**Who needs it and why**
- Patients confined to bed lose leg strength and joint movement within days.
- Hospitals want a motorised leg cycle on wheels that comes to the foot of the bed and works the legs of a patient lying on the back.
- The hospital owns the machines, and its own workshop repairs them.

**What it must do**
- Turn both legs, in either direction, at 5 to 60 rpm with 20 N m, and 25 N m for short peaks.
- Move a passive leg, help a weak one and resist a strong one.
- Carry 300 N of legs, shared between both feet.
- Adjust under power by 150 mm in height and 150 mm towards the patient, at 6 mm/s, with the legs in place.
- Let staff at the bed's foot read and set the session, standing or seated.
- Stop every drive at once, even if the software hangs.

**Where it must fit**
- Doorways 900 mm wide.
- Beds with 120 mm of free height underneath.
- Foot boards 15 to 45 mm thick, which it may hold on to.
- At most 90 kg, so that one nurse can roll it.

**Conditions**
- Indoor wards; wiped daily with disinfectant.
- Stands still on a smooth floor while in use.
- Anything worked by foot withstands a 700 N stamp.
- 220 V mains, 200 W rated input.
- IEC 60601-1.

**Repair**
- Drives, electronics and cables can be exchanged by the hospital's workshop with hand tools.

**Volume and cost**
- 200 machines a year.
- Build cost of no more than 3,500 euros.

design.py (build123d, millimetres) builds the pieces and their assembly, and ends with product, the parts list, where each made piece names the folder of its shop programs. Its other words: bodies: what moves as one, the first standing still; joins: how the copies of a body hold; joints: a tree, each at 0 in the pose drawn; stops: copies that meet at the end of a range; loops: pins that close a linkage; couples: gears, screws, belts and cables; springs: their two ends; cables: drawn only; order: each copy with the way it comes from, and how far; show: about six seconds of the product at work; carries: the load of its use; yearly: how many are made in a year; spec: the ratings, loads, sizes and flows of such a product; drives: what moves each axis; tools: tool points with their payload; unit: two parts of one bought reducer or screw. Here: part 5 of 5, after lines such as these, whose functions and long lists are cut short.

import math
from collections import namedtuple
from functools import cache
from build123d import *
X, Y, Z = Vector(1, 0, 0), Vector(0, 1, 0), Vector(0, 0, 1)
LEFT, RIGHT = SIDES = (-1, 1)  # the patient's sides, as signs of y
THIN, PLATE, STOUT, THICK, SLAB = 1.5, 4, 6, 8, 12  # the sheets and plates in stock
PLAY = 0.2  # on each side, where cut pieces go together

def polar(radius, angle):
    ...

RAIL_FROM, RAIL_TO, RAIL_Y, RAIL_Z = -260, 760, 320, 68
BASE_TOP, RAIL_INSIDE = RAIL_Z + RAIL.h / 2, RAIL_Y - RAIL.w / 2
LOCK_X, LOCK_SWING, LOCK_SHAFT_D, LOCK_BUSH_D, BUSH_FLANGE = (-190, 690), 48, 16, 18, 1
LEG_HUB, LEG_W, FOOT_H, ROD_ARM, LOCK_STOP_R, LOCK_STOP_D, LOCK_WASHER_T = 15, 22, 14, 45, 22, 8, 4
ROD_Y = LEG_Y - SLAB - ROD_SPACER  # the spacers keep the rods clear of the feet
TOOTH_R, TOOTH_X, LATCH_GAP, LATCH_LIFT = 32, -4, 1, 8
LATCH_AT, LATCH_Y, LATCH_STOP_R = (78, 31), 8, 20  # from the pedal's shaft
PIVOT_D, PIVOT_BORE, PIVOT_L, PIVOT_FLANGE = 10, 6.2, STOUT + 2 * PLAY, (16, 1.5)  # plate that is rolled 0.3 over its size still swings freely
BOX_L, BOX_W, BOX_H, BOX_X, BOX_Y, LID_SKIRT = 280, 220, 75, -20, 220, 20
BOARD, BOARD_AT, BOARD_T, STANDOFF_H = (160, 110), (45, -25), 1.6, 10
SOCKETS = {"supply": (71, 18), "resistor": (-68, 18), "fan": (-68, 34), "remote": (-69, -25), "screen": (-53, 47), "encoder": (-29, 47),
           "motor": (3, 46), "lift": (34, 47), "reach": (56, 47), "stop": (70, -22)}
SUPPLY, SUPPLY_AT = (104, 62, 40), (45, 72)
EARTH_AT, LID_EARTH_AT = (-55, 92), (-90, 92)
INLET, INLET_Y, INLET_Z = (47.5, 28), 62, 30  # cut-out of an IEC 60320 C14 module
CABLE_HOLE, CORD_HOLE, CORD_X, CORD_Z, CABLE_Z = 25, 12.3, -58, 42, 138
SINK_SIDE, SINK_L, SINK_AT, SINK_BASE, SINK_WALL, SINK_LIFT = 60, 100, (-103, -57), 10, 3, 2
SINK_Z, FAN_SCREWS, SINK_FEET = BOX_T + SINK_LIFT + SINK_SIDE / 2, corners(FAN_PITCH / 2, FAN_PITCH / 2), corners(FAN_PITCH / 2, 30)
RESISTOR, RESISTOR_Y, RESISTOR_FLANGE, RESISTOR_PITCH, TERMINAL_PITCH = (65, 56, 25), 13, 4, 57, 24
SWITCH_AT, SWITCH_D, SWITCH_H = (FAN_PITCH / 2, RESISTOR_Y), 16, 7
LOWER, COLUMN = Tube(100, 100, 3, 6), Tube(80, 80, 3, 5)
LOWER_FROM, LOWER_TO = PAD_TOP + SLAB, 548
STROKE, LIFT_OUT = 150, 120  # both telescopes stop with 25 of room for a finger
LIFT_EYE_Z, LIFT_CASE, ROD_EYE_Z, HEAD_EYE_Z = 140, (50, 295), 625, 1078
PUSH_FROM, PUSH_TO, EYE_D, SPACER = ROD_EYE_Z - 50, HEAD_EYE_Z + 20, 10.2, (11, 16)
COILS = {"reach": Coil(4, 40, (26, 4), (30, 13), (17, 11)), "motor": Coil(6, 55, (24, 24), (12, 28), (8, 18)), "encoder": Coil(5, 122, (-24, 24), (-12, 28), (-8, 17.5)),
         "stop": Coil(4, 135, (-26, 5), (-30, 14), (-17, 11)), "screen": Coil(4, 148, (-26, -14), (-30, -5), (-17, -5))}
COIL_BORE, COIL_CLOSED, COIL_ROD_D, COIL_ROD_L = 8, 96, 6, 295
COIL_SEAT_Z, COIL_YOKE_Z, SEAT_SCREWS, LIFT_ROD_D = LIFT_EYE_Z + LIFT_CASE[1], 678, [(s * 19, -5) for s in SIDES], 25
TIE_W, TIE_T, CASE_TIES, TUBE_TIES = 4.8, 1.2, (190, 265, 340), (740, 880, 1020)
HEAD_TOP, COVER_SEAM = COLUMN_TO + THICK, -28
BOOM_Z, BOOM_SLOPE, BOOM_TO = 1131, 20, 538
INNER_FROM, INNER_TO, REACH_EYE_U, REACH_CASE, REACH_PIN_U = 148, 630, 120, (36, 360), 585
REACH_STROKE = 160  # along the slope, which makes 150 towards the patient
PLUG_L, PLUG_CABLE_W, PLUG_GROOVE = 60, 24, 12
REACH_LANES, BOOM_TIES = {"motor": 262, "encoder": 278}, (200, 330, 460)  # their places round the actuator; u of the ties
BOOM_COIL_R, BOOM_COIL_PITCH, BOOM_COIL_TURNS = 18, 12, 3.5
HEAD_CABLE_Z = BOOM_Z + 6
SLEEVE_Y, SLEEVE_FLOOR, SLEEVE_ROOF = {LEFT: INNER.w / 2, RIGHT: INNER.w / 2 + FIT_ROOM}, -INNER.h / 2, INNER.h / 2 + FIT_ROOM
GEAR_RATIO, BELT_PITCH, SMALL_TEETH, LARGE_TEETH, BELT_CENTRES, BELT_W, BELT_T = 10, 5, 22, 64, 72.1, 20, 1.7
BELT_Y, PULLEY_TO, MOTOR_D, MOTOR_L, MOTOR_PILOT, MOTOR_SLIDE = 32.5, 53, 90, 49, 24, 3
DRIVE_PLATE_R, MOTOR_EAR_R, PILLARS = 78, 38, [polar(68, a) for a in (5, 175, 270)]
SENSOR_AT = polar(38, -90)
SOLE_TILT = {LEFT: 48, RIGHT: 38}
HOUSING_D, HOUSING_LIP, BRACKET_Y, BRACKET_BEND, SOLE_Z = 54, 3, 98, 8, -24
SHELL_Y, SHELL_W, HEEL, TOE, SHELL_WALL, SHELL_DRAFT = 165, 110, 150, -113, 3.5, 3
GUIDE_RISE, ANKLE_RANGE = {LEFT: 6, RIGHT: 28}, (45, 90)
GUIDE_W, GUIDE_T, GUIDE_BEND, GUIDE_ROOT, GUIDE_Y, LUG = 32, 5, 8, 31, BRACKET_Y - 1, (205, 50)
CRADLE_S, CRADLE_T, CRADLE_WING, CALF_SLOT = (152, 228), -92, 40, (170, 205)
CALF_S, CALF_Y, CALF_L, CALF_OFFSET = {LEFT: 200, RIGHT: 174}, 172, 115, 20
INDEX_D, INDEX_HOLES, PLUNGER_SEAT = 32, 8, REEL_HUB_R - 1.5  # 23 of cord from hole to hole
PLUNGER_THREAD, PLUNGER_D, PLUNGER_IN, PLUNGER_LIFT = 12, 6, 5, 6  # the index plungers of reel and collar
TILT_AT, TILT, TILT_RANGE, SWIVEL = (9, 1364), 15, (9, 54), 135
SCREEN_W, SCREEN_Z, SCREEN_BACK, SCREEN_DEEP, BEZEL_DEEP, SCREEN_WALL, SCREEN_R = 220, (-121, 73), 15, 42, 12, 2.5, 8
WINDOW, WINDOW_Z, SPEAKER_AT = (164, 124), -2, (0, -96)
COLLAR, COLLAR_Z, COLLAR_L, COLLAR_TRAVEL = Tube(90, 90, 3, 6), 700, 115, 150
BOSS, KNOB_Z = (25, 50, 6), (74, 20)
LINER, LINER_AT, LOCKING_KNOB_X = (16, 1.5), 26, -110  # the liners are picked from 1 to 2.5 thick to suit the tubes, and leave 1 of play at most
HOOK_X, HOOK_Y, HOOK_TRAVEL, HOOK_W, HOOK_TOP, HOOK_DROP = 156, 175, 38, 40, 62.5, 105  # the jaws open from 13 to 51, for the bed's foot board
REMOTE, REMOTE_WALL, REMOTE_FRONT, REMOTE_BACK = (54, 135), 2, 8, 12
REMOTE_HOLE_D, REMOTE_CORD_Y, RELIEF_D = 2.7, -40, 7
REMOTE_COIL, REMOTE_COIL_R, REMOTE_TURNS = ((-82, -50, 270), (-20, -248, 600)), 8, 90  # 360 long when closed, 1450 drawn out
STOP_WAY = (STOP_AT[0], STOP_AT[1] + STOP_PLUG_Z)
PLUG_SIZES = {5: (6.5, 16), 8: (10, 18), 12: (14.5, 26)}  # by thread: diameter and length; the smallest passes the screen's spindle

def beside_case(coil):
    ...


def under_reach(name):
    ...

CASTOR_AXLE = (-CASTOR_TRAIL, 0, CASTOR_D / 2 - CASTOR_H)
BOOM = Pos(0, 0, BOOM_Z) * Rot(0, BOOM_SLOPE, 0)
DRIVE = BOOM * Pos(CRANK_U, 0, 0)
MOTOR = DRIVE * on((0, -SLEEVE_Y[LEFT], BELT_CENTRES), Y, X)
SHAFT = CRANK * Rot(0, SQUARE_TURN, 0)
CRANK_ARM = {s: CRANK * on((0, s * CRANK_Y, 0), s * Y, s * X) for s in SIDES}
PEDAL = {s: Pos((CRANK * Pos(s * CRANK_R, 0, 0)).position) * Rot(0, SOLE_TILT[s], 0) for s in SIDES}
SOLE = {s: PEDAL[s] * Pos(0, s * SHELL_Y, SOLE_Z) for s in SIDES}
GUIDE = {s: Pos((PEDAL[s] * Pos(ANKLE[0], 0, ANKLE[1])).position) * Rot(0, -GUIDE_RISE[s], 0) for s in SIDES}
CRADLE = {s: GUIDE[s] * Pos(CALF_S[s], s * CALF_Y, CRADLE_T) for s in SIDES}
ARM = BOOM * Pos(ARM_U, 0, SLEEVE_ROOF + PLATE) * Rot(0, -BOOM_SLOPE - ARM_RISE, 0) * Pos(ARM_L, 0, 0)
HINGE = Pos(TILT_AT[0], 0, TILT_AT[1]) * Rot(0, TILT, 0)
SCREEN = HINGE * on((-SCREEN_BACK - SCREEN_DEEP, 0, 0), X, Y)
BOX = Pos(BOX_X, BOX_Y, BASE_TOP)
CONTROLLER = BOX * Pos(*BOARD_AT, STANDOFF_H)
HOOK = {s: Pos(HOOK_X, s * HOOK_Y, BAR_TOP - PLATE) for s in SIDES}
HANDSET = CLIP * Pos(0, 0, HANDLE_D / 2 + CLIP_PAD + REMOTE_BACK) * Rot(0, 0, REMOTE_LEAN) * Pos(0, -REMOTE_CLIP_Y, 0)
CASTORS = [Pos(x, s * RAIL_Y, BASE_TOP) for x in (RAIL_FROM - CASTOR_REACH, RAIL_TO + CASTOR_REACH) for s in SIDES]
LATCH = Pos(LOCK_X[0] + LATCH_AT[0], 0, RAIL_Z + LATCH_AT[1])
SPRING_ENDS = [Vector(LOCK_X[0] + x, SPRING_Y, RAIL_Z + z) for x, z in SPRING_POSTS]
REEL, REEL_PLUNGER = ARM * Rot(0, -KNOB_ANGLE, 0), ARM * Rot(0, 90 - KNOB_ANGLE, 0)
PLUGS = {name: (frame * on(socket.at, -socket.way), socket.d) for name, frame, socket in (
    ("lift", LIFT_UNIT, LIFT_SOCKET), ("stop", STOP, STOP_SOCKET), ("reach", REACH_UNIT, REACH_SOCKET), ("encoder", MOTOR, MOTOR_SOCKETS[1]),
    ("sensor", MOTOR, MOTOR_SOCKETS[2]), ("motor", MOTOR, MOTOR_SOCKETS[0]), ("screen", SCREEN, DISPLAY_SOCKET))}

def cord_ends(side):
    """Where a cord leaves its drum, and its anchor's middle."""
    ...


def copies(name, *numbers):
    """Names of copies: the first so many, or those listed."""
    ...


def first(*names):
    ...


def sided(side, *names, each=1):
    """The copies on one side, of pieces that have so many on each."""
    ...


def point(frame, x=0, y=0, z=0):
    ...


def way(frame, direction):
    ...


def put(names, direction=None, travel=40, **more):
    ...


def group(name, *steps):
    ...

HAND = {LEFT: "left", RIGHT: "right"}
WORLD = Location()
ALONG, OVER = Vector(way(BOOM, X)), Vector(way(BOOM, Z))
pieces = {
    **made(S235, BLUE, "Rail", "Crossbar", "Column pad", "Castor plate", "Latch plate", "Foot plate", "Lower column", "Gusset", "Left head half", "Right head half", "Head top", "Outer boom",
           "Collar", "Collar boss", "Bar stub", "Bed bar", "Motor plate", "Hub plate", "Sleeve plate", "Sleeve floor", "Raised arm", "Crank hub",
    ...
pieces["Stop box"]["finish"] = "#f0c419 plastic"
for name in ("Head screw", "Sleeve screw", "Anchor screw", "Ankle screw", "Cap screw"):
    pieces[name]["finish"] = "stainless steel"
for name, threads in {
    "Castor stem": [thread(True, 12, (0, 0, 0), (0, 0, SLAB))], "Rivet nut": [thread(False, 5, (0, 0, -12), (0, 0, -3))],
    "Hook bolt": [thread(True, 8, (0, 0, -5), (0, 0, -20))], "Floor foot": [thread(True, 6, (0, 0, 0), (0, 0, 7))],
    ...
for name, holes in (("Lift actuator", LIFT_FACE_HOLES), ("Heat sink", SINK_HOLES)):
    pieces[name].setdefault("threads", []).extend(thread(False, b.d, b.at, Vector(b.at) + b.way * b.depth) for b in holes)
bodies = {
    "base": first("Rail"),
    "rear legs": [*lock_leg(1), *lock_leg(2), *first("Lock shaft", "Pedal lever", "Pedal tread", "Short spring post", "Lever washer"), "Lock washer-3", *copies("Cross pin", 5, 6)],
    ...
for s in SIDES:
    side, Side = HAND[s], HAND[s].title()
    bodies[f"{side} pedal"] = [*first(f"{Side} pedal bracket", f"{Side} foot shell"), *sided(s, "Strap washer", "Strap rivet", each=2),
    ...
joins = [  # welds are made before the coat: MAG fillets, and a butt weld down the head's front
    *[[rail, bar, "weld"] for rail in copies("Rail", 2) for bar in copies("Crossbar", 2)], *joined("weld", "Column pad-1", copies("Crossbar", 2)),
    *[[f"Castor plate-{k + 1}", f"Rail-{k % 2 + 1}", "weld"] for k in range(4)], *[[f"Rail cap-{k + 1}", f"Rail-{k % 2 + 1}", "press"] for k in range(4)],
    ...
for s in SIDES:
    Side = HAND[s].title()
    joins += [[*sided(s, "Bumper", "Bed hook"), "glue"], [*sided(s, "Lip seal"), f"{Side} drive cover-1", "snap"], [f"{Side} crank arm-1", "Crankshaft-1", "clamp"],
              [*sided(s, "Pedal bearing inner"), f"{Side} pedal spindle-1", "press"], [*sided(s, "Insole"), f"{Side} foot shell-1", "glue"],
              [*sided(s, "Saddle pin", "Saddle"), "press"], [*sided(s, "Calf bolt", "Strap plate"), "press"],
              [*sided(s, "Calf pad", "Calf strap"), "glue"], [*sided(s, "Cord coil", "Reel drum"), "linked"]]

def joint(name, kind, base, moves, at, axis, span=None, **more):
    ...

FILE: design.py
joints = [
    joint("lift", "slide", "base", "column", (0, 0, LOWER_TO), Z, (-LIFT_OUT, STROKE - LIFT_OUT)),
    joint("reach", "slide", "column", "boom", point(BOOM, BOOM_TO), ALONG, (0, REACH_STROKE)),
    joint("crank", "hinge", "boom", "crank", point(DRIVE), Y),
    joint("pinion", "hinge", "boom", "pinion", point(MOTOR), Y),
    joint("rotor", "hinge", "boom", "rotor", point(MOTOR, z=MOTOR_L / 2), Y),
    joint("screen swivel", "hinge", "column", "post", (0, 0, HEAD_TOP), Z, (-SWIVEL, SWIVEL), holds_by=["Swivel washer-1", "Head top-1"]),
    joint("screen tilt", "hinge", "post", "screen", point(HINGE), Y, [a - TILT for a in TILT_RANGE], holds_by=["Tilt washer-1", "Screen lug-1"]),
    joint("collar", "slide", "column", "collar", (0, 0, COLLAR_Z + COLLAR_L / 2), Z, (0, COLLAR_TRAVEL), after={"collar lock": PLUNGER_LIFT}, holds_by=["Locking knob-1", "Inner column-1"]),
    joint("collar lock", "slide", "collar", "collar pin", (LOCKING_KNOB_X + 20, 0, COLLAR_Z + KNOB_Z[1]), -X, (0, PLUNGER_LIFT), holds_by=first("Locking knob", "Locking plunger")),
    joint("reel", "hinge", "boom", "reel", point(ARM), Y, after={"reel lock": PLUNGER_LIFT}, holds_by=first("Plunger pin", "Reel shaft")),
    joint("reel lock", "slide", "boom", "reel pin", point(REEL_PLUNGER, z=PLUNGER_SEAT), way(REEL_PLUNGER, Z), (0, PLUNGER_LIFT), holds_by=first("Plunger pin", "Reel plunger")),
    joint("floor lock", "hinge", "base", "rear legs", (LOCK_X[0], 0, RAIL_Z), Y, (0, LOCK_SWING), after={"latch": LATCH_LIFT}, holds_by=["Latch-1", "Pedal lever-1"]),
    joint("latch", "hinge", "base", "latch", point(LATCH, y=LATCH_Y - PIVOT_L / 2), Y, (0, LATCH_LIFT), holds_by="hand"),
    *[joint(f"castor {k + 1} swivel", "hinge", "base", f"castor {k + 1} fork", point(at, z=-20), Z) for k, at in enumerate(CASTORS)],
    *[joint(f"castor {k + 1} roll", "hinge", f"castor {k + 1} fork", f"castor {k + 1} wheels", point(at, *CASTOR_AXLE), Y) for k, at in enumerate(CASTORS)],
]
stops = [
    *[{"joint": "screen swivel", "at": a, "between": ["Screen post-1", "Swivel stop-1"]} for a in (-SWIVEL, SWIVEL)],
    *[{"joint": "screen tilt", "at": a - TILT, "between": ["Screen back-1", "Screen post-1"]} for a in TILT_RANGE],
    *[{"joint": "collar", "at": a, "between": ["Collar-1", stop]} for a, stop in zip((0, COLLAR_TRAVEL), copies("Collar stop", 2))],
    *[{"joint": "floor lock", "at": a, "between": ["Lock leg-1", "Lock stop-1"]} for a in (0, LOCK_SWING)],
    *[{"joint": "latch", "at": a, "between": ["Latch-1", "Latch stop-1"]} for a in (0, LATCH_LIFT)],
]
loops = []
for s in SIDES:
    side, guide, rod_y = HAND[s], f"{HAND[s].title()} leg guide-1", s * (ROD_Y - PIVOT_L / 2)
    bent = SOLE_TILT[s] + GUIDE_RISE[s]
    ankle, calf, hook = [a - bent for a in ANKLE_RANGE], [a - CALF_S[s] for a in CALF_SLOT], (0, HOOK_TRAVEL)
    joints += [
        joint(f"{side} pedal", "hinge", "crank", f"{side} pedal", point(PEDAL[s], y=s * (BRACKET_Y - 8)), Y, holds_by="load"),
        joint(f"{side} ankle", "hinge", f"{side} pedal", f"{side} guide", point(GUIDE[s], y=s * (GUIDE_Y - 2)), -Y, ankle, holds_by="load"),
        joint(f"{side} calf", "slide", f"{side} guide", f"{side} calf", point(CRADLE[s]), way(GUIDE[s], X), calf, holds_by=[*sided(s, "Calf knob"), guide]),
        joint(f"{side} hook", "slide", "collar", f"{side} hook", point(HOOK[s]), -X, hook, holds_by=sided(s, "Hook bolt", "Bed hook")),
        joint(f"{side} front leg", "hinge", "base", f"{side} front leg", (LOCK_X[1], s * RAIL_Y, RAIL_Z), Y),
        joint(f"{side} rod", "hinge", "rear legs", f"{side} rod", (LOCK_X[0], rod_y, RAIL_Z - ROD_ARM), Y)]
    stops += [*[{"joint": f"{side} ankle", "at": a, "between": [guide, *sided(s, "Ankle stop")]} for a in ankle],
              *[{"joint": f"{side} calf", "at": a, "between": [*sided(s, "Calf bolt"), guide]} for a in calf],
              *[{"joint": f"{side} hook", "at": a, "between": sided(s, "Bed hook", "Hook bolt")} for a in hook]]
    loops.append({"between": [f"{side} rod", f"{side} front leg"], "at": [LOCK_X[1], rod_y, RAIL_Z - ROD_ARM], "axis": [0, 1, 0]})


def via(body, frame, *points):
    return [(body, Vector(point(frame, *p))) for p in points]


def lead(d, route, finish="black rubber"):
    """A cable through (body, point) corners, which it rounds."""
    spans = [b[1] - a[1] for a, b in zip(route, route[1:])]
    through = [(*route[0], spans[0])]
    for k, ((body, at), before, after) in enumerate(zip(route[1:], spans, spans[1:])):
        room = min(before.length * (0.95 if k == 0 else 0.48), after.length * (0.95 if k == len(spans) - 2 else 0.48))
        cut = min(max(4 * d * math.tan(math.radians(before.get_angle(after)) / 2), 2), room)
        through += [(body, at - before.normalized() * cut, before), (body, at + after.normalized() * cut, after)]
    through.append((*route[-1], spans[-1]))
    return {"d": d, "finish": finish, "through": [[body, [round(v, 2) for v in at], [round(v, 4) for v in to.normalized()]] for body, at, to in through]}


def socket(name, up, dx=0, dy=0):
    """From a socket of the controller, straight up to a height in the box."""
    x, y = SOCKETS[name]
    return via("base", CONTROLLER, (x + dx, y + dy, BOARD_T), (x + dx, y + dy, up - STANDOFF_H))


def into(body, name, straight=12):
    """Straight into the tail of a plug."""
    place, d = PLUGS[name]
    return via(body, place, (0, 0, PLUG_SIZES[d][1] + straight), (0, 0, PLUG_SIZES[d][1]))


def to_column(name, x, z, y):
    """From the controller through both bushings into the lower column."""
    return socket(name, CABLE_Z - BASE_TOP + z) + via("base", WORLD, (x, BOX_Y - BOX_W / 2 + 30, CABLE_Z + z), (x, y, CABLE_Z + z))


def coil_cord(d, before, after, ends, radius, turns, finish="black rubber"):
    """A polyurethane cable with a heat-set coil between two straight runs; ends are those of the coil's axis."""
    start, axis = Vector(ends[0]), Vector(ends[1]) - Vector(ends[0])
    along = axis.normalized()
    out = along.cross(before[-1][1] - start).cross(along).normalized() * radius
    cord, steps = lead(d, before, finish), round(4 * turns)
    for k in range(1, steps):
        out = along.cross(out)
        heading = (along.cross(out) * math.pi / 2 + axis / steps).normalized()
        cord["through"].append([(before[-1] if k < steps / 2 else after[0])[0], [round(v, 2) for v in start + axis * k / steps + out], [round(v, 4) for v in heading]])
    cord["through"] += lead(d, after)["through"]
    return cord


def up_column(name, x, z, onward):
    """Into the column at x and z in the bushing, tied up the actuator, round its rod, and tied up the push tube."""
    c = COILS[name]
    case, seat = beside_case(c), COIL_SEAT_Z + SLAB
    before = to_column(name, x, z, LOWER.w / 2 - 8) + via("base", WORLD, (*polar(LIFT_CASE[0] / 2 + 4, (c.angle + 90) / 2), CABLE_Z + z + 6), (*case, CASE_TIES[0] - 12), (*case, CASE_TIES[-1] + 15),
                                                          (*c.tail, COIL_SEAT_Z - 15), (*c.tail, seat + c.d / 2))
    after = via("column", WORLD, (*c.tail, COIL_YOKE_Z - c.d / 2), (*c.tail, COIL_YOKE_Z + SLAB + 6), (*c.lane, TUBE_TIES[0] - 8), (*c.lane, TUBE_TIES[-1] + 12))
    return coil_cord(c.d, before, after + onward, [(*c.rod, seat + c.d), (*c.rod, COIL_YOKE_Z - c.d)], (COIL_BORE + c.d) / 2, COIL_CLOSED // c.d)


def past_spacer(x, y):
    """Clear of the head spacer and the push tube's end."""
    return via("column", WORLD, (x, y, HEAD_EYE_Z - 16), (x, y, PUSH_TO + 8))


def to_brake(name, dx, at):
    """Up from a socket, along the heat sink, and across to a point in its coordinates."""
    x, y, z = Vector(at) + (*SINK_AT, SINK_Z)
    return socket(name, z, dx) + via("base", BOX, (BOARD_AT[0] + SOCKETS[name][0] + dx, y, z), (x, y, z))


def down_boom(lane, y, z):
    return via("column", WORLD, (lane, y, HEAD_CABLE_Z + z)) + via("column", WORLD, (62, y, HEAD_CABLE_Z + z))


def to_drive(name, x, z, head, lane, side, onward):
    """Up the column, through the head, down behind the reach actuator and along under it; a coil round its rod takes up the stroke, and leaves on one side of the plug's groove."""
    d, under, case_end, plug_face = COILS[name].d, under_reach(name), REACH_EYE_U + REACH_CASE[1], INNER_TO - PLUG_L
    middle, y = (case_end + plug_face) / 2 + side * BOOM_COIL_PITCH / 4, side * ((PLUG_GROOVE - d) / 2 - PLAY)
    cord = up_column(name, x, z, head + via("column", BOOM, (82, -lane, 26), (86, -lane, -25), (INNER_FROM - 10, -lane, -25), (BOOM_TIES[0] - 10, *under), (BOOM_TIES[0], *under)))
    cord["through"] += coil_cord(d, via("column", BOOM, (BOOM_TIES[-1], *under), (case_end, *under)), via("boom", BOOM, (plug_face, y, PLUG_CABLE_W), (INNER_TO + 6, y, PLUG_CABLE_W)) + onward,
                                 [point(BOOM, middle + s * BOOM_COIL_TURNS * BOOM_COIL_PITCH / 2) for s in SIDES], BOOM_COIL_R, BOOM_COIL_TURNS)["through"]
    return cord

SUPPLY_IN, SUPPLY_OUT, LEDGE = SUPPLY_AT[0] - SUPPLY[0] / 2 + 5, SUPPLY_AT[0] + SUPPLY[0] / 2 - 5, STANDOFF_H + 16
INLET_BACK = 45 - BOX_L / 2

# Mains, 220 V 1 A: inlet with switch, fuses and filter > supply; earth: inlet > first nut of the tray's stud; its second nut > supply and lid.
# 24 V 9.4 A, the motor's peak with screen and logic: supply > controller's 10 A fuse > 5 V converter, screen (0.3 A), fan (0.1 A), and the stop relay's contact, which closes only once the rail is precharged.
# 24 V after the stop relay: three half bridges > motor (6.9 A, 8.3 A peak, cut off at 9 A by a comparator); reversing relay and transistor > lift (3 A), a bridge > reach (2.4 A, held to 1.6 A and so to 1000 N towards the patient):
#   these two run only while a key is held and the crank stands, and the lift backs off when its current jumps on the way down; chopper > brake resistor (5.5 A at 26 V, on for two thirds of the time at 95 W).
#   While lift or chopper is on, an interlock keeps the motor from driving.
# 5 V 0.5 A: gate buffer, remote, 3.3 V for processor, current amplifiers and RS-485, and the encoder, Hall sensors, winding thermistor and zero sensor, which share the screened encoder cable.
#   Each of their lines and of the remote's has a clamp, a pull-up and a filter on the controller; the screen's RS-485 pair has a TVS array at its socket.
# The stop button has its own cable: one contact lies in series with the heat sink's thermal switch and the relay's coil; the other shuts off the transistors of all three drives,
#   and is read by the processor. The thermal switch also shuts off bridges and chopper, so that the crank runs free, and is read too. The speaker hangs on the display.
# Each cable ends in a keyed plug at its unit; the controller's plugs go on once the cables are laid, and no two of its sockets are alike.
cables = [
    *[lead(2.2, via("base", BOX, (INLET_BACK, INLET_Y + y, INLET_Z + 6), (-55, INLET_Y + y, INLET_Z + 6), (-45, INLET_Y + y, 52), (SUPPLY_IN, INLET_Y + y, 52), (SUPPLY_IN, INLET_Y + y, LEDGE)), colour)
      for y, colour in ((-10, "brown rubber"), (0, "blue rubber"))],
    lead(2.2, via("base", BOX, (INLET_BACK, INLET_Y + 12, INLET_Z), (EARTH_AT[0], INLET_Y + 12, INLET_Z), (EARTH_AT[0], INLET_Y + 12, 3.5), (EARTH_AT[0], EARTH_AT[1] - 3, 3.5)), "green rubber"),
    lead(2.2, via("base", BOX, (EARTH_AT[0] - 3, EARTH_AT[1], 7), (-105, EARTH_AT[1] + 6, 10), (-105, EARTH_AT[1] + 6, 56), (-62, EARTH_AT[1], 56), (-62, EARTH_AT[1], BOX_H - 3),
                  (LID_EARTH_AT[0] + 3, LID_EARTH_AT[1], BOX_H - 3)), "green rubber"),
    lead(2.2, via("base", BOX, (EARTH_AT[0] + 2, EARTH_AT[1], 8), (-43, EARTH_AT[1], 8), (-43, EARTH_AT[1], 52), (SUPPLY_IN, EARTH_AT[1], 52), (SUPPLY_IN, EARTH_AT[1], LEDGE)), "green rubber"),
    *[lead(2.8, via("base", BOX, (SUPPLY_OUT, SUPPLY_AT[1] + y, LEDGE), (SUPPLY_OUT, SUPPLY_AT[1] + y, 60 + y)) + socket("supply", 60 + y, dy=-y)[::-1], colour)
      for y, colour in ((2.5, "red rubber"), (-2.5, "black rubber"))],
    *[lead(2.2, to_brake("resistor", -s * 6, (SINK_SIDE / 2 + RESISTOR[2], RESISTOR_Y + s * TERMINAL_PITCH / 2, 0))) for s in SIDES],
    *[lead(1.6, to_brake("resistor", -s * 2, (SWITCH_AT[0] + SWITCH_D / 2 - 1, SWITCH_AT[1] + s * 4, SINK_SIDE / 2 + SWITCH_H / 2))) for s in SIDES],
    *[lead(1.4, to_brake("fan", -s * 2.5, (SINK_SIDE / 2, SINK_L / 2 + 4 + s * 1.5, 15))) for s in SIDES],
    lead(5, to_column("lift", 0, -5, LIFT_CASE[0] / 2 + PLUG_SIZES[8][1])),
    up_column("stop", -6, 1, past_spacer(-22, 9) + via("column", WORLD, (-22, 9, STOP_WAY[1])) + into("column", "stop", 18)),
    up_column("reach", 7.5, -2, past_spacer(22, 11) + down_boom(22, 5, -4) + into("column", "reach")),
    to_drive("motor", 4, 3, past_spacer(14, 21) + down_boom(18, -4.5, 2), 18, RIGHT, via("boom", DRIVE, (-102, 2.8, PLUG_CABLE_W)) + into("boom", "motor", 22)),
    to_drive("encoder", -2, 4, past_spacer(-13, 21) + down_boom(14, 1.5, 3), 12, LEFT, into("boom", "encoder", 20)),
    lead(3, via("boom", DRIVE, (SENSOR_AT[0], 24 - SLEEVE_Y[LEFT], SENSOR_AT[1]), (SENSOR_AT[0], 12, SENSOR_AT[1]), (62, 12, -32)) + into("boom", "sensor", 18)),
    up_column("screen", -7.5, -3.5, past_spacer(-20, -5) + via("column", WORLD, (0, 0, 1140), (0, 0, 1170))
              + via("post", WORLD, (0, 0, 1262), (2, 0, 1300), (2, 0, 1329)) + into("screen", "screen", 13.5)),
    *[lead(1.6, via("screen", SCREEN, (SPEAKER_AT[0] + x, WINDOW_Z - 45, SCREEN_WALL + 10), (SPEAKER_AT[0] + x, WINDOW_Z - 45, 26), (SPEAKER_AT[0] + x, SPEAKER_AT[1], 26),
                    (SPEAKER_AT[0] + x, SPEAKER_AT[1], SCREEN_WALL + 13))) for x in (-3, 3)],
    coil_cord(4, socket("remote", CORD_Z) + via("base", BOX, (BOARD_AT[0] + SOCKETS["remote"][0], 24 - BOX_W / 2, CORD_Z), (CORD_X, 24 - BOX_W / 2, CORD_Z), (CORD_X, -BOX_W / 2 - 42, CORD_Z))
              + via("base", WORLD, (-82, 55, 225), (-82, -40, 250)),
              via("collar", HANDSET, (0, -REMOTE[1] / 2 - 50, -REMOTE_BACK / 2), (0, -58, -REMOTE_BACK / 2), (0, REMOTE_CORD_Y, -BOARD_T)), REMOTE_COIL, REMOTE_COIL_R, REMOTE_TURNS, "grey rubber"),
]


def each_side(name, travel=40, sign=1, each=1, skip=0):
    """Two steps: the copies of each side come in from that side."""
    return [put([f"{name}-{skip + (s == RIGHT) * each + k + 1}" for k in range(each)], sign * s * Y, travel) for s in SIDES]


def front_leg(s):
    k, name = 3 + (s == RIGHT), f"{HAND[s]} front leg"
    return [group(name, put(f"Lock leg-{k}"), put(f"Floor foot-{k}", -Z), put(sided(s, "Stub shaft"), s * Y), put(f"Cross pin-{k}", X), put(sided(s, "Lock washer"), s * Y, 100)),
            put("@" + name, -s * Y, 100)]


def pedal_steps(s):
    side, Side, out, up = HAND[s], HAND[s].title(), s * Y, way(SOLE[s], Z)
    one = lambda name, direction, travel=40: put(sided(s, name), direction, travel)
    return [
        put(f"{Side} crank arm-1", out), one("Crank washer", out), one("Crank bolt", out), one("Pinch screw", way(CRANK_ARM[s], Y)),
        # the bearing is pressed on at the bench, with the spindle's collar on the anvil; a cone spanner reaches its flats between crank and housing
        group(f"{side} spindle", put(f"{Side} pedal spindle-1"), put(sided(s, "Pedal bearing inner", "Pedal bearing outer"), out), one("Spindle washer", out), one("Spindle screw", out),
              one("Pedal housing", -out)),
        put(f"@{side} spindle", out),
        group(f"{side} pedal", put(f"{Side} pedal bracket-1"), one("Ankle stop", -out), one("Ankle washer", -out), put(f"{Side} leg guide-1", path=[list(-out * 12), way(GUIDE[s], X * 300)]),
              one("Ankle bush", -out), one("Ankle screw", -out), one("Cord anchor", -out, 20), one("Anchor washer", out), one("Anchor screw", out)),
        put(f"@{side} pedal", out), put(sided(s, "Housing screw", each=3), out),
        group(f"{side} shell", put(f"{Side} foot shell-1"), *[put(sided(s, name), in_place="threaded") for name in ("Toe strap", "Ankle strap")],
              put(sided(s, "Strap washer", each=2), way(SOLE[s], -Z), 20), put(sided(s, "Strap rivet", each=2), up, 20)),
        put(f"@{side} shell", out, 130), put(sided(s, "Shell screw", each=4), up), put(sided(s, "Insole"), in_place="threaded"),  # the soft insole is drawn in under the straps
        group(f"{side} calf", put(sided(s, "Saddle")), *[one(name, way(GUIDE[s], Z), 90) for name in ("Saddle pin", "Calf shell")],
              one("Calf strap", way(GUIDE[s], Z), 100), group(f"{side} strap plate", put(sided(s, "Strap plate")), one("Calf bolt", way(GUIDE[s], Z), 50)),
              put(f"@{side} strap plate", path=[way(GUIDE[s], Z * 50), way(GUIDE[s], X * 130)]), one("Calf pad", way(GUIDE[s], -X), 130)),
        put(f"@{side} calf", path=[way(GUIDE[s], Z * 16), way(GUIDE[s], X * 150)]), one("Calf knob", way(GUIDE[s], -Z)),
        one("Reel key", way(REEL, X), 15), group(f"{side} drum", put(sided(s, "Reel drum")), put(sided(s, "Cord coil"), in_place="wound")),
        put(f"@{side} drum", out), one("Reel cap", out), one("Cap screw", out, 100), put(f"{Side} cord-1", in_place="tied"),
        group(f"{side} hook", put(sided(s, "Bed hook")), one("Hook bolt", -Z), one("Bumper", -Z, 110)), put(f"@{side} hook", -Z, 60), one("Hook knob", Z)]


def plug_in(copy, name, *further):
    return put(copy, path=[way(PLUGS[name][0], Z * 25), *map(list, further)])


FACE, PALM = Vector(way(SCREEN, -Z)), Vector(way(HANDSET, Z))
order = [
    group("base frame", put("Rail-1"), put(copies("Crossbar", 2), Y), put("Rail-2", Y), put("Column pad-1", Z), put(copies("Castor plate", 4), Z),
          put("Latch plate-1", -X), put(copies("Rivet nut", 4), Z)),
    put("@base frame"), put(copies("Rail cap", 1, 2), -X), put(copies("Rail cap", 3, 4), X),
    *[put([f"Castor {part}-{k}" for part in ("stem", "fork", "wheels")], -Z) for k in range(1, 5)],
    *[put(copies(name, k, k + 2), sign * Y, 70) for name in ("Lock bush", "Lock stop") for k, sign in ((1, 1), (2, -1))], *each_side("Lock bush", skip=4),
    *each_side("Lock leg", sign=-1), put(["Lever washer-1", "Lock washer-3"], Z),
    group("pedal", put("Pedal lever-1"), put("Pedal tread-1", Z)), put("@pedal", Z), put("Lock shaft-1", Y, 760), *each_side("Rail plug"),
    put(copies("Cross pin", 2), X), put(copies("Cross pin", 5, 6), Z), put(copies("Floor foot", 2), -Z), *[step for s in SIDES for step in front_leg(s)],
    put(copies("Shaft clip", 2), X), put(copies("Rod spacer", 1, 3), Y), put(copies("Rod spacer", 2, 4), -Y), *each_side("Lock rod", sign=-1),
    *[put(copies(name, k, k + 2), sign * Y) for name in ("Pivot bush", "Rod screw") for k, sign in ((1, 1), (2, -1))],
    put("Latch stop-1", -Y), put("Latch-1", -Y), put("Pivot bush-5", -Y), put("Latch screw-1", -Y),
    put(first("Short spring post", "Long spring post"), -Y), put("Return spring-1", -Y),

    group("box", put("Box tray-1"), put([*copies("Stand-off", 8), "Earth stud-1"], -Z), put([*copies("Lid nut", 1, 2), *copies("Inlet nut", 2)], X, 20), put(copies("Lid nut", 3, 4), -X, 20),
          put("Mains inlet-1", -X, 60), put(copies("Inlet screw", 2), -X), put(first("Cord grip", "Box bushing"), -Y, 20), put("Gland nut-1", Y, 20),
          put("Earth washer-1", Z, 90), put("Earth nut-1", Z, 90), put("Earth nut-3", Z, 90),
          group("brake", put("Heat sink-1"), put("Brake resistor-1", X), put(copies("Resistor screw", 2), X), put("Thermal switch-1", Z), put("Fan-1", Y), put(copies("Fan screw", 4), Y)),  # on thermal paste
          put(copies("Sink spacer", 4), Z, 90), put("@brake", Z, 90), put(copies("Sink screw", 4), -Z)),
    put("@box", Z), put(copies("Box washer", 4), Z, 90), put(copies("Box screw", 4), Z, 90), put(first("Controller board", "Power supply"), Z, 90), put(copies("Board screw", 8), Z, 90),
    group("lid", put("Box lid-1"), put("Earth stud-2", Z), put("Earth washer-2", -Z), put("Earth nut-2", -Z)), put("@lid", Z), put(copies("Lid screw", 1, 2), -X), put(copies("Lid screw", 3, 4), X),

    group("lower column", put("Foot plate-1"), put("Lower column-1", Z), put(copies("Gusset", 1, 2), X), put(copies("Gusset", 3, 4), -X), put("Column bushing-1", Y)),
    put("@lower column", Z), put(copies("Foot screw", 4), Z),
    group("lift", put(first("Lift actuator", "Lift rod")), put("Eye spacer-1", -X), put("Eye spacer-2", X), plug_in("Lead plug-1", "lift"),
          put("Coil seat-1", Y, 60), put(copies("Seat screw", 2), Z), put(copies("Coil rod", len(COILS)), Z),  # the coil cords are dropped over the rods
          group("push tube", put("Push tube-1"), put("Head spacer-1", Y, 80), put("Coil yoke-1", -Z, 120), put("Yoke screw-1", -Y)),
          put("@push tube", Z, 160), put("Rod bolt-1", -Y, 60), put("Eye nut-2", Y), put([*copies("Case tie", 3), *copies("Tube tie", 3)], in_place="tied")),
    put("@lift", Z, 450), put("Eye washer-1", -X, 25), put("Eye washer-2", X), put("Lift bolt-1", X, 130), put("Eye nut-1", -X, 25),
    group("inner column", put("Inner column-1"), put("Column slider-1", -Z), put("Guide shim-1", Y), put("Column gib-1", Y), *each_side("Slider screw", each=2)),
    put("@inner column", Z, 830), put("Guide shim-2", Z), put("Column gib-2", Z), put(copies("Column bush screw", 5, 6), Y),
    put("Column bush-1", Z, 700), put(copies("Column bush screw", 1, 2), -X), put(copies("Column bush screw", 3, 4), X),
    put("Collar stop-1", -X, 95),
    group("collar", put("Collar-1"), put("Collar boss-1", -X), put("Bar stub-1", X), put("Bed bar-1", X), put("Handle-1", Z, 100),
          put("Clamp pad-1", path=[[20, 0, 0], [0, 0, 130]]),
          *[put(copies("Collar liner", 2 * k + 1, 2 * k + 2), path=[list(out * -5), [0, 0, 130]]) for k, out in enumerate((X, Y, -X, -Y))]),
    put("@collar", Z, 520),
    put("Collar stop-2", -X, 95), put("Collar knob-1", path=[[-27, 0, 0], [0, 0, 80]]), put(first("Locking plunger", "Locking knob"), path=[[-37, 0, 0], [0, 0, -60]]),
    put("Column bushing-2", path=[[-12, 0, 0], [0, 0, 90]]),
    group("head", put("Left head half-1"), put("Right head half-1", Y), put("Head top-1", Z), put("Outer boom-1", X), put("Swivel stop-1", Z), put("Swivel washer-1", Z),
          group("post", put("Screen post-1"), put("Swivel spindle-1", -Z, 60), put("Spindle bushing-1", -Z), put("Post screw-1", -X)), put("@post", Z, 50),
          put("Swivel washer-2", -Z, 180), put("Swivel wave washer-1", -Z, 180), put("Swivel nut-1", -Z, 180), put("Swivel nut-2", -Z, 180)),
    put("Head shim-1", X), put("@head", path=[[3, 0, 0], [0, 0, 180]]), put(copies("Head shim", 2, 3), -X, 100),
    put(copies("Head bar", 2), -X), put("Head bolt-1", -Y, 120), put("Eye nut-3", Y), put("Head cover-1", -X), *each_side("Head screw", each=2),
    put("Card holder-1", path=[[0, 0, 5], [-80, 0, 0]]), put(copies("Card holder screw", 2), Z),
    group("stop", put(first("Stop box", "Stop button")), plug_in("Lead plug-2", "stop")), put("@stop", Y), put(copies("Stop box screw", 2), Y),
    group("screen", put("Screen back-1"), put("Screen lug-1", -FACE), put(copies("Lug screw", 2), FACE),
          group("bezel", put("Screen bezel-1"), put(first("Display", "Speaker"), -FACE), put(copies("Display screw", 4), -FACE), plug_in("Screen plug-1", "screen")),
          put("@bezel", FACE, 50), put(copies("Screen screw", 4), -FACE), *each_side("Tilt washer", travel=15)),
    put("@screen", FACE, 60), put("Tilt nut-1", -Y), put("Tilt disc spring-1", Y), put("Tilt bolt-1", Y, 60),

    group("telescope", put(first("Reach actuator", "Reach rod")), *each_side("Eye spacer", skip=2), plug_in("Lead plug-3", "reach"),
          put(copies("Boom tie", 3), in_place="tied"),  # the coils are slipped over the rod
          put("Boom plug-1", ALONG), put("Rod pin-1", Y, 60),
          group("inner boom", put("Inner boom-1"), put("Boom slider-1", -ALONG), put("Guide shim-3", Y), put("Boom gib-1", Y), *each_side("Slider screw", each=2, skip=4)),
          put("@inner boom", ALONG, 490)),
    put("@telescope", ALONG, 470), *each_side("Eye washer", skip=2), put("Eye bolt-1", -Y, 110), put("Eye nut-4", Y),
    put("Guide shim-4", ALONG), put("Boom gib-2", ALONG), put(copies("Gib screw", 2), Y), put("Boom bush-1", ALONG, 140), put(copies("Boom bush screw", 2), -OVER),
    group("drive head", put("Motor plate-1"), put(first("Sleeve plate", "Sleeve floor"), Y), put("Hub plate-1", Y), put("Raised arm-1", OVER), put("Crank hub-1", Y, 80),
          put("Zero sensor-1", path=[[0, 8, 0], way(BOOM, Z * -60)]),
          put(["Crank bearing inner-2", "Crank bearing outer-2"], Y), put("Crankshaft-1", Y, 130), put("Bearing spacer-1", -Y, 110),
          put(first("Crank bearing inner", "Crank bearing outer"), -Y, 70), put("Crank key-1", way(SHAFT, X), 15),
          put(first("Gearhead", "Gearhead output", "Motor stator", "Motor rotor", "Encoder"), OVER, 90), put(copies("Motor screw", 4), -Y), put("Motor key-1", ALONG, 12),
          put("Small pulley-1", -Y), put("Pulley washer-1", -Y), put("Pulley screw-1", -Y),
          # the endless belt is slipped on with the motor slid in, and tensioned by sliding it out
          group("large pulley", put("Large pulley-1"), put("Zero magnet-1", Y)), put("@large pulley", -Y, 60), put("Belt-1", in_place="wound"), *each_side("Seal sleeve"),
          put(copies("Pillar washer", 3), -Y), *each_side("Cover pillar", each=3),
          *[put(nut, path=[list(Y * (9 if k < 3 else -9)), way(DRIVE, Vector(*PILLARS[k % 3]).rotate(Axis.X, 90) * 0.5)]) for k, nut in enumerate(copies("Pillar nut", 6))]),
    put("@drive head", ALONG, 90), put(copies("Sleeve screw", 1, 2), -Y), put(copies("Sleeve screw", 3, 4), -OVER),
    plug_in("Lead plug-4", "encoder", OVER * 75, Y * 60), plug_in("Motor plug-1", "motor", OVER * 30, Y * 70), plug_in("Lead plug-5", "sensor", ALONG * 40),
    put("Left drive cover-1", -Y, 80), put("Right drive cover-1", Y, 80), *each_side("Lip seal"), *each_side("Cover screw", each=3),
    put("Reel hub-1", way(ARM, X), 60), put("Arm screw-1", way(ARM, Z)), put("Reel shaft-1", Y, 60),
    put(first("Reel plunger", "Plunger pin"), way(REEL_PLUNGER, Z)), put("Reel knob-1", way(REEL_PLUNGER, Z)),
    *[step for s in SIDES for step in pedal_steps(s)],
    group("remote", put("Remote back-1"), put("Cord relief-1", way(HANDSET, -Y)), put("Remote clip-1", -PALM), put("Clip screw-1", PALM), put("Remote board-1", PALM), put("Keypad-1", PALM), put("Remote front-1", PALM),
          put(copies("Remote screw", 4), -PALM)),
    put("@remote", PALM),
]


def leg_pose(side, turn):
    cos, sin = polar(1, turn)
    rise, tilt = [(drawn[-side] - drawn[side]) * (1 - cos) / 2 + side * swing * sin for drawn, swing in ((GUIDE_RISE, 12), (SOLE_TILT, -4))]
    return {f"{HAND[side]} pedal": round(tilt - turn, 1), f"{HAND[side]} ankle": round(rise + tilt, 1)}


def pedalling(turns):
    return [{"move": {"crank": turn, **leg_pose(LEFT, turn), **leg_pose(RIGHT, turn)}, "seconds": 0.25, "steady": True} for turn in range(45, 360 * turns + 1, 45)]


product = {
    "name": "Bedside lower limb rehabilitation robot",
    "yearly": 200,
    "pieces": pieces, "bodies": bodies, "joins": joins, "joints": joints, "stops": stops, "loops": loops,
    "couples": [{"follows": "pinion", "drive": "crank", "between": ["Small pulley-1", "Large pulley-1"], "belt": "Belt-1"},
                {"follows": "rotor", "drive": "pinion", "ratio": GEAR_RATIO, "between": ["Motor rotor-1", "Gearhead output-1"], "unit": True}],
    "springs": [{"copy": "Return spring-1", "from": ["rear legs", point(WORLD, *SPRING_ENDS[0])], "to": ["base", point(WORLD, *SPRING_ENDS[1])]},
                *[{"copy": f"{HAND[s].title()} cord-1", "from": ["reel", point(WORLD, *a)], "to": [f"{HAND[s]} guide", point(WORLD, *b)]} for s in SIDES for a, b in [cord_ends(s)]]],
    # With 300 N of legs at full reach the lift carries 700 N, and its guides rub with about 1350 N (friction 0.35): it pushes up with 2050 N and pulls down with 650 N.
    # With all their weight in the calf troughs these are 2370 N and 970 N, and the reach draws in with 1240 N.
    "drives": [{"joint": "lift", "by": ["Lift actuator-1", "Lift rod-1"], "rated": 2500, "peak": 2500, "speed": 6, "brake": True},
               {"joint": "reach", "by": ["Reach actuator-1", "Reach rod-1"], "rated": 1500, "peak": 1500, "speed": 6.4, "brake": True},
               {"joint": "crank", "by": ["Motor stator-1", "Motor rotor-1"], "rated": 20, "peak": 25, "speed": 360}],  # 0.8 N m x 29.1 x 0.9
    "tools": [{"on": f"{HAND[s].title()} foot shell-1", "at": point(SOLE[s], z=SHELL_WALL), "payload_kg": 15} for s in SIDES],
    "carries": [{"on": first("Left foot shell", "Right foot shell"), "newtons": 300}],
    "cables": cables, "order": order,
    "show": [{"move": {"lift": -90, "screen swivel": 60}, "seconds": 1}, {"move": {"lift": 0, "reach": 90, "screen tilt": 15}, "seconds": 1.2},
             *pedalling(2), {"move": {"reach": 0, "screen swivel": 0, "screen tilt": 0}, "seconds": 0.8}],
    "spec": {"grams": 72000, "volts": 220, "watts": 200,
             "loads": [{"joint": "crank", "newton_metres": 25}, {"joint": "floor lock", "newtons": 700}]},
}
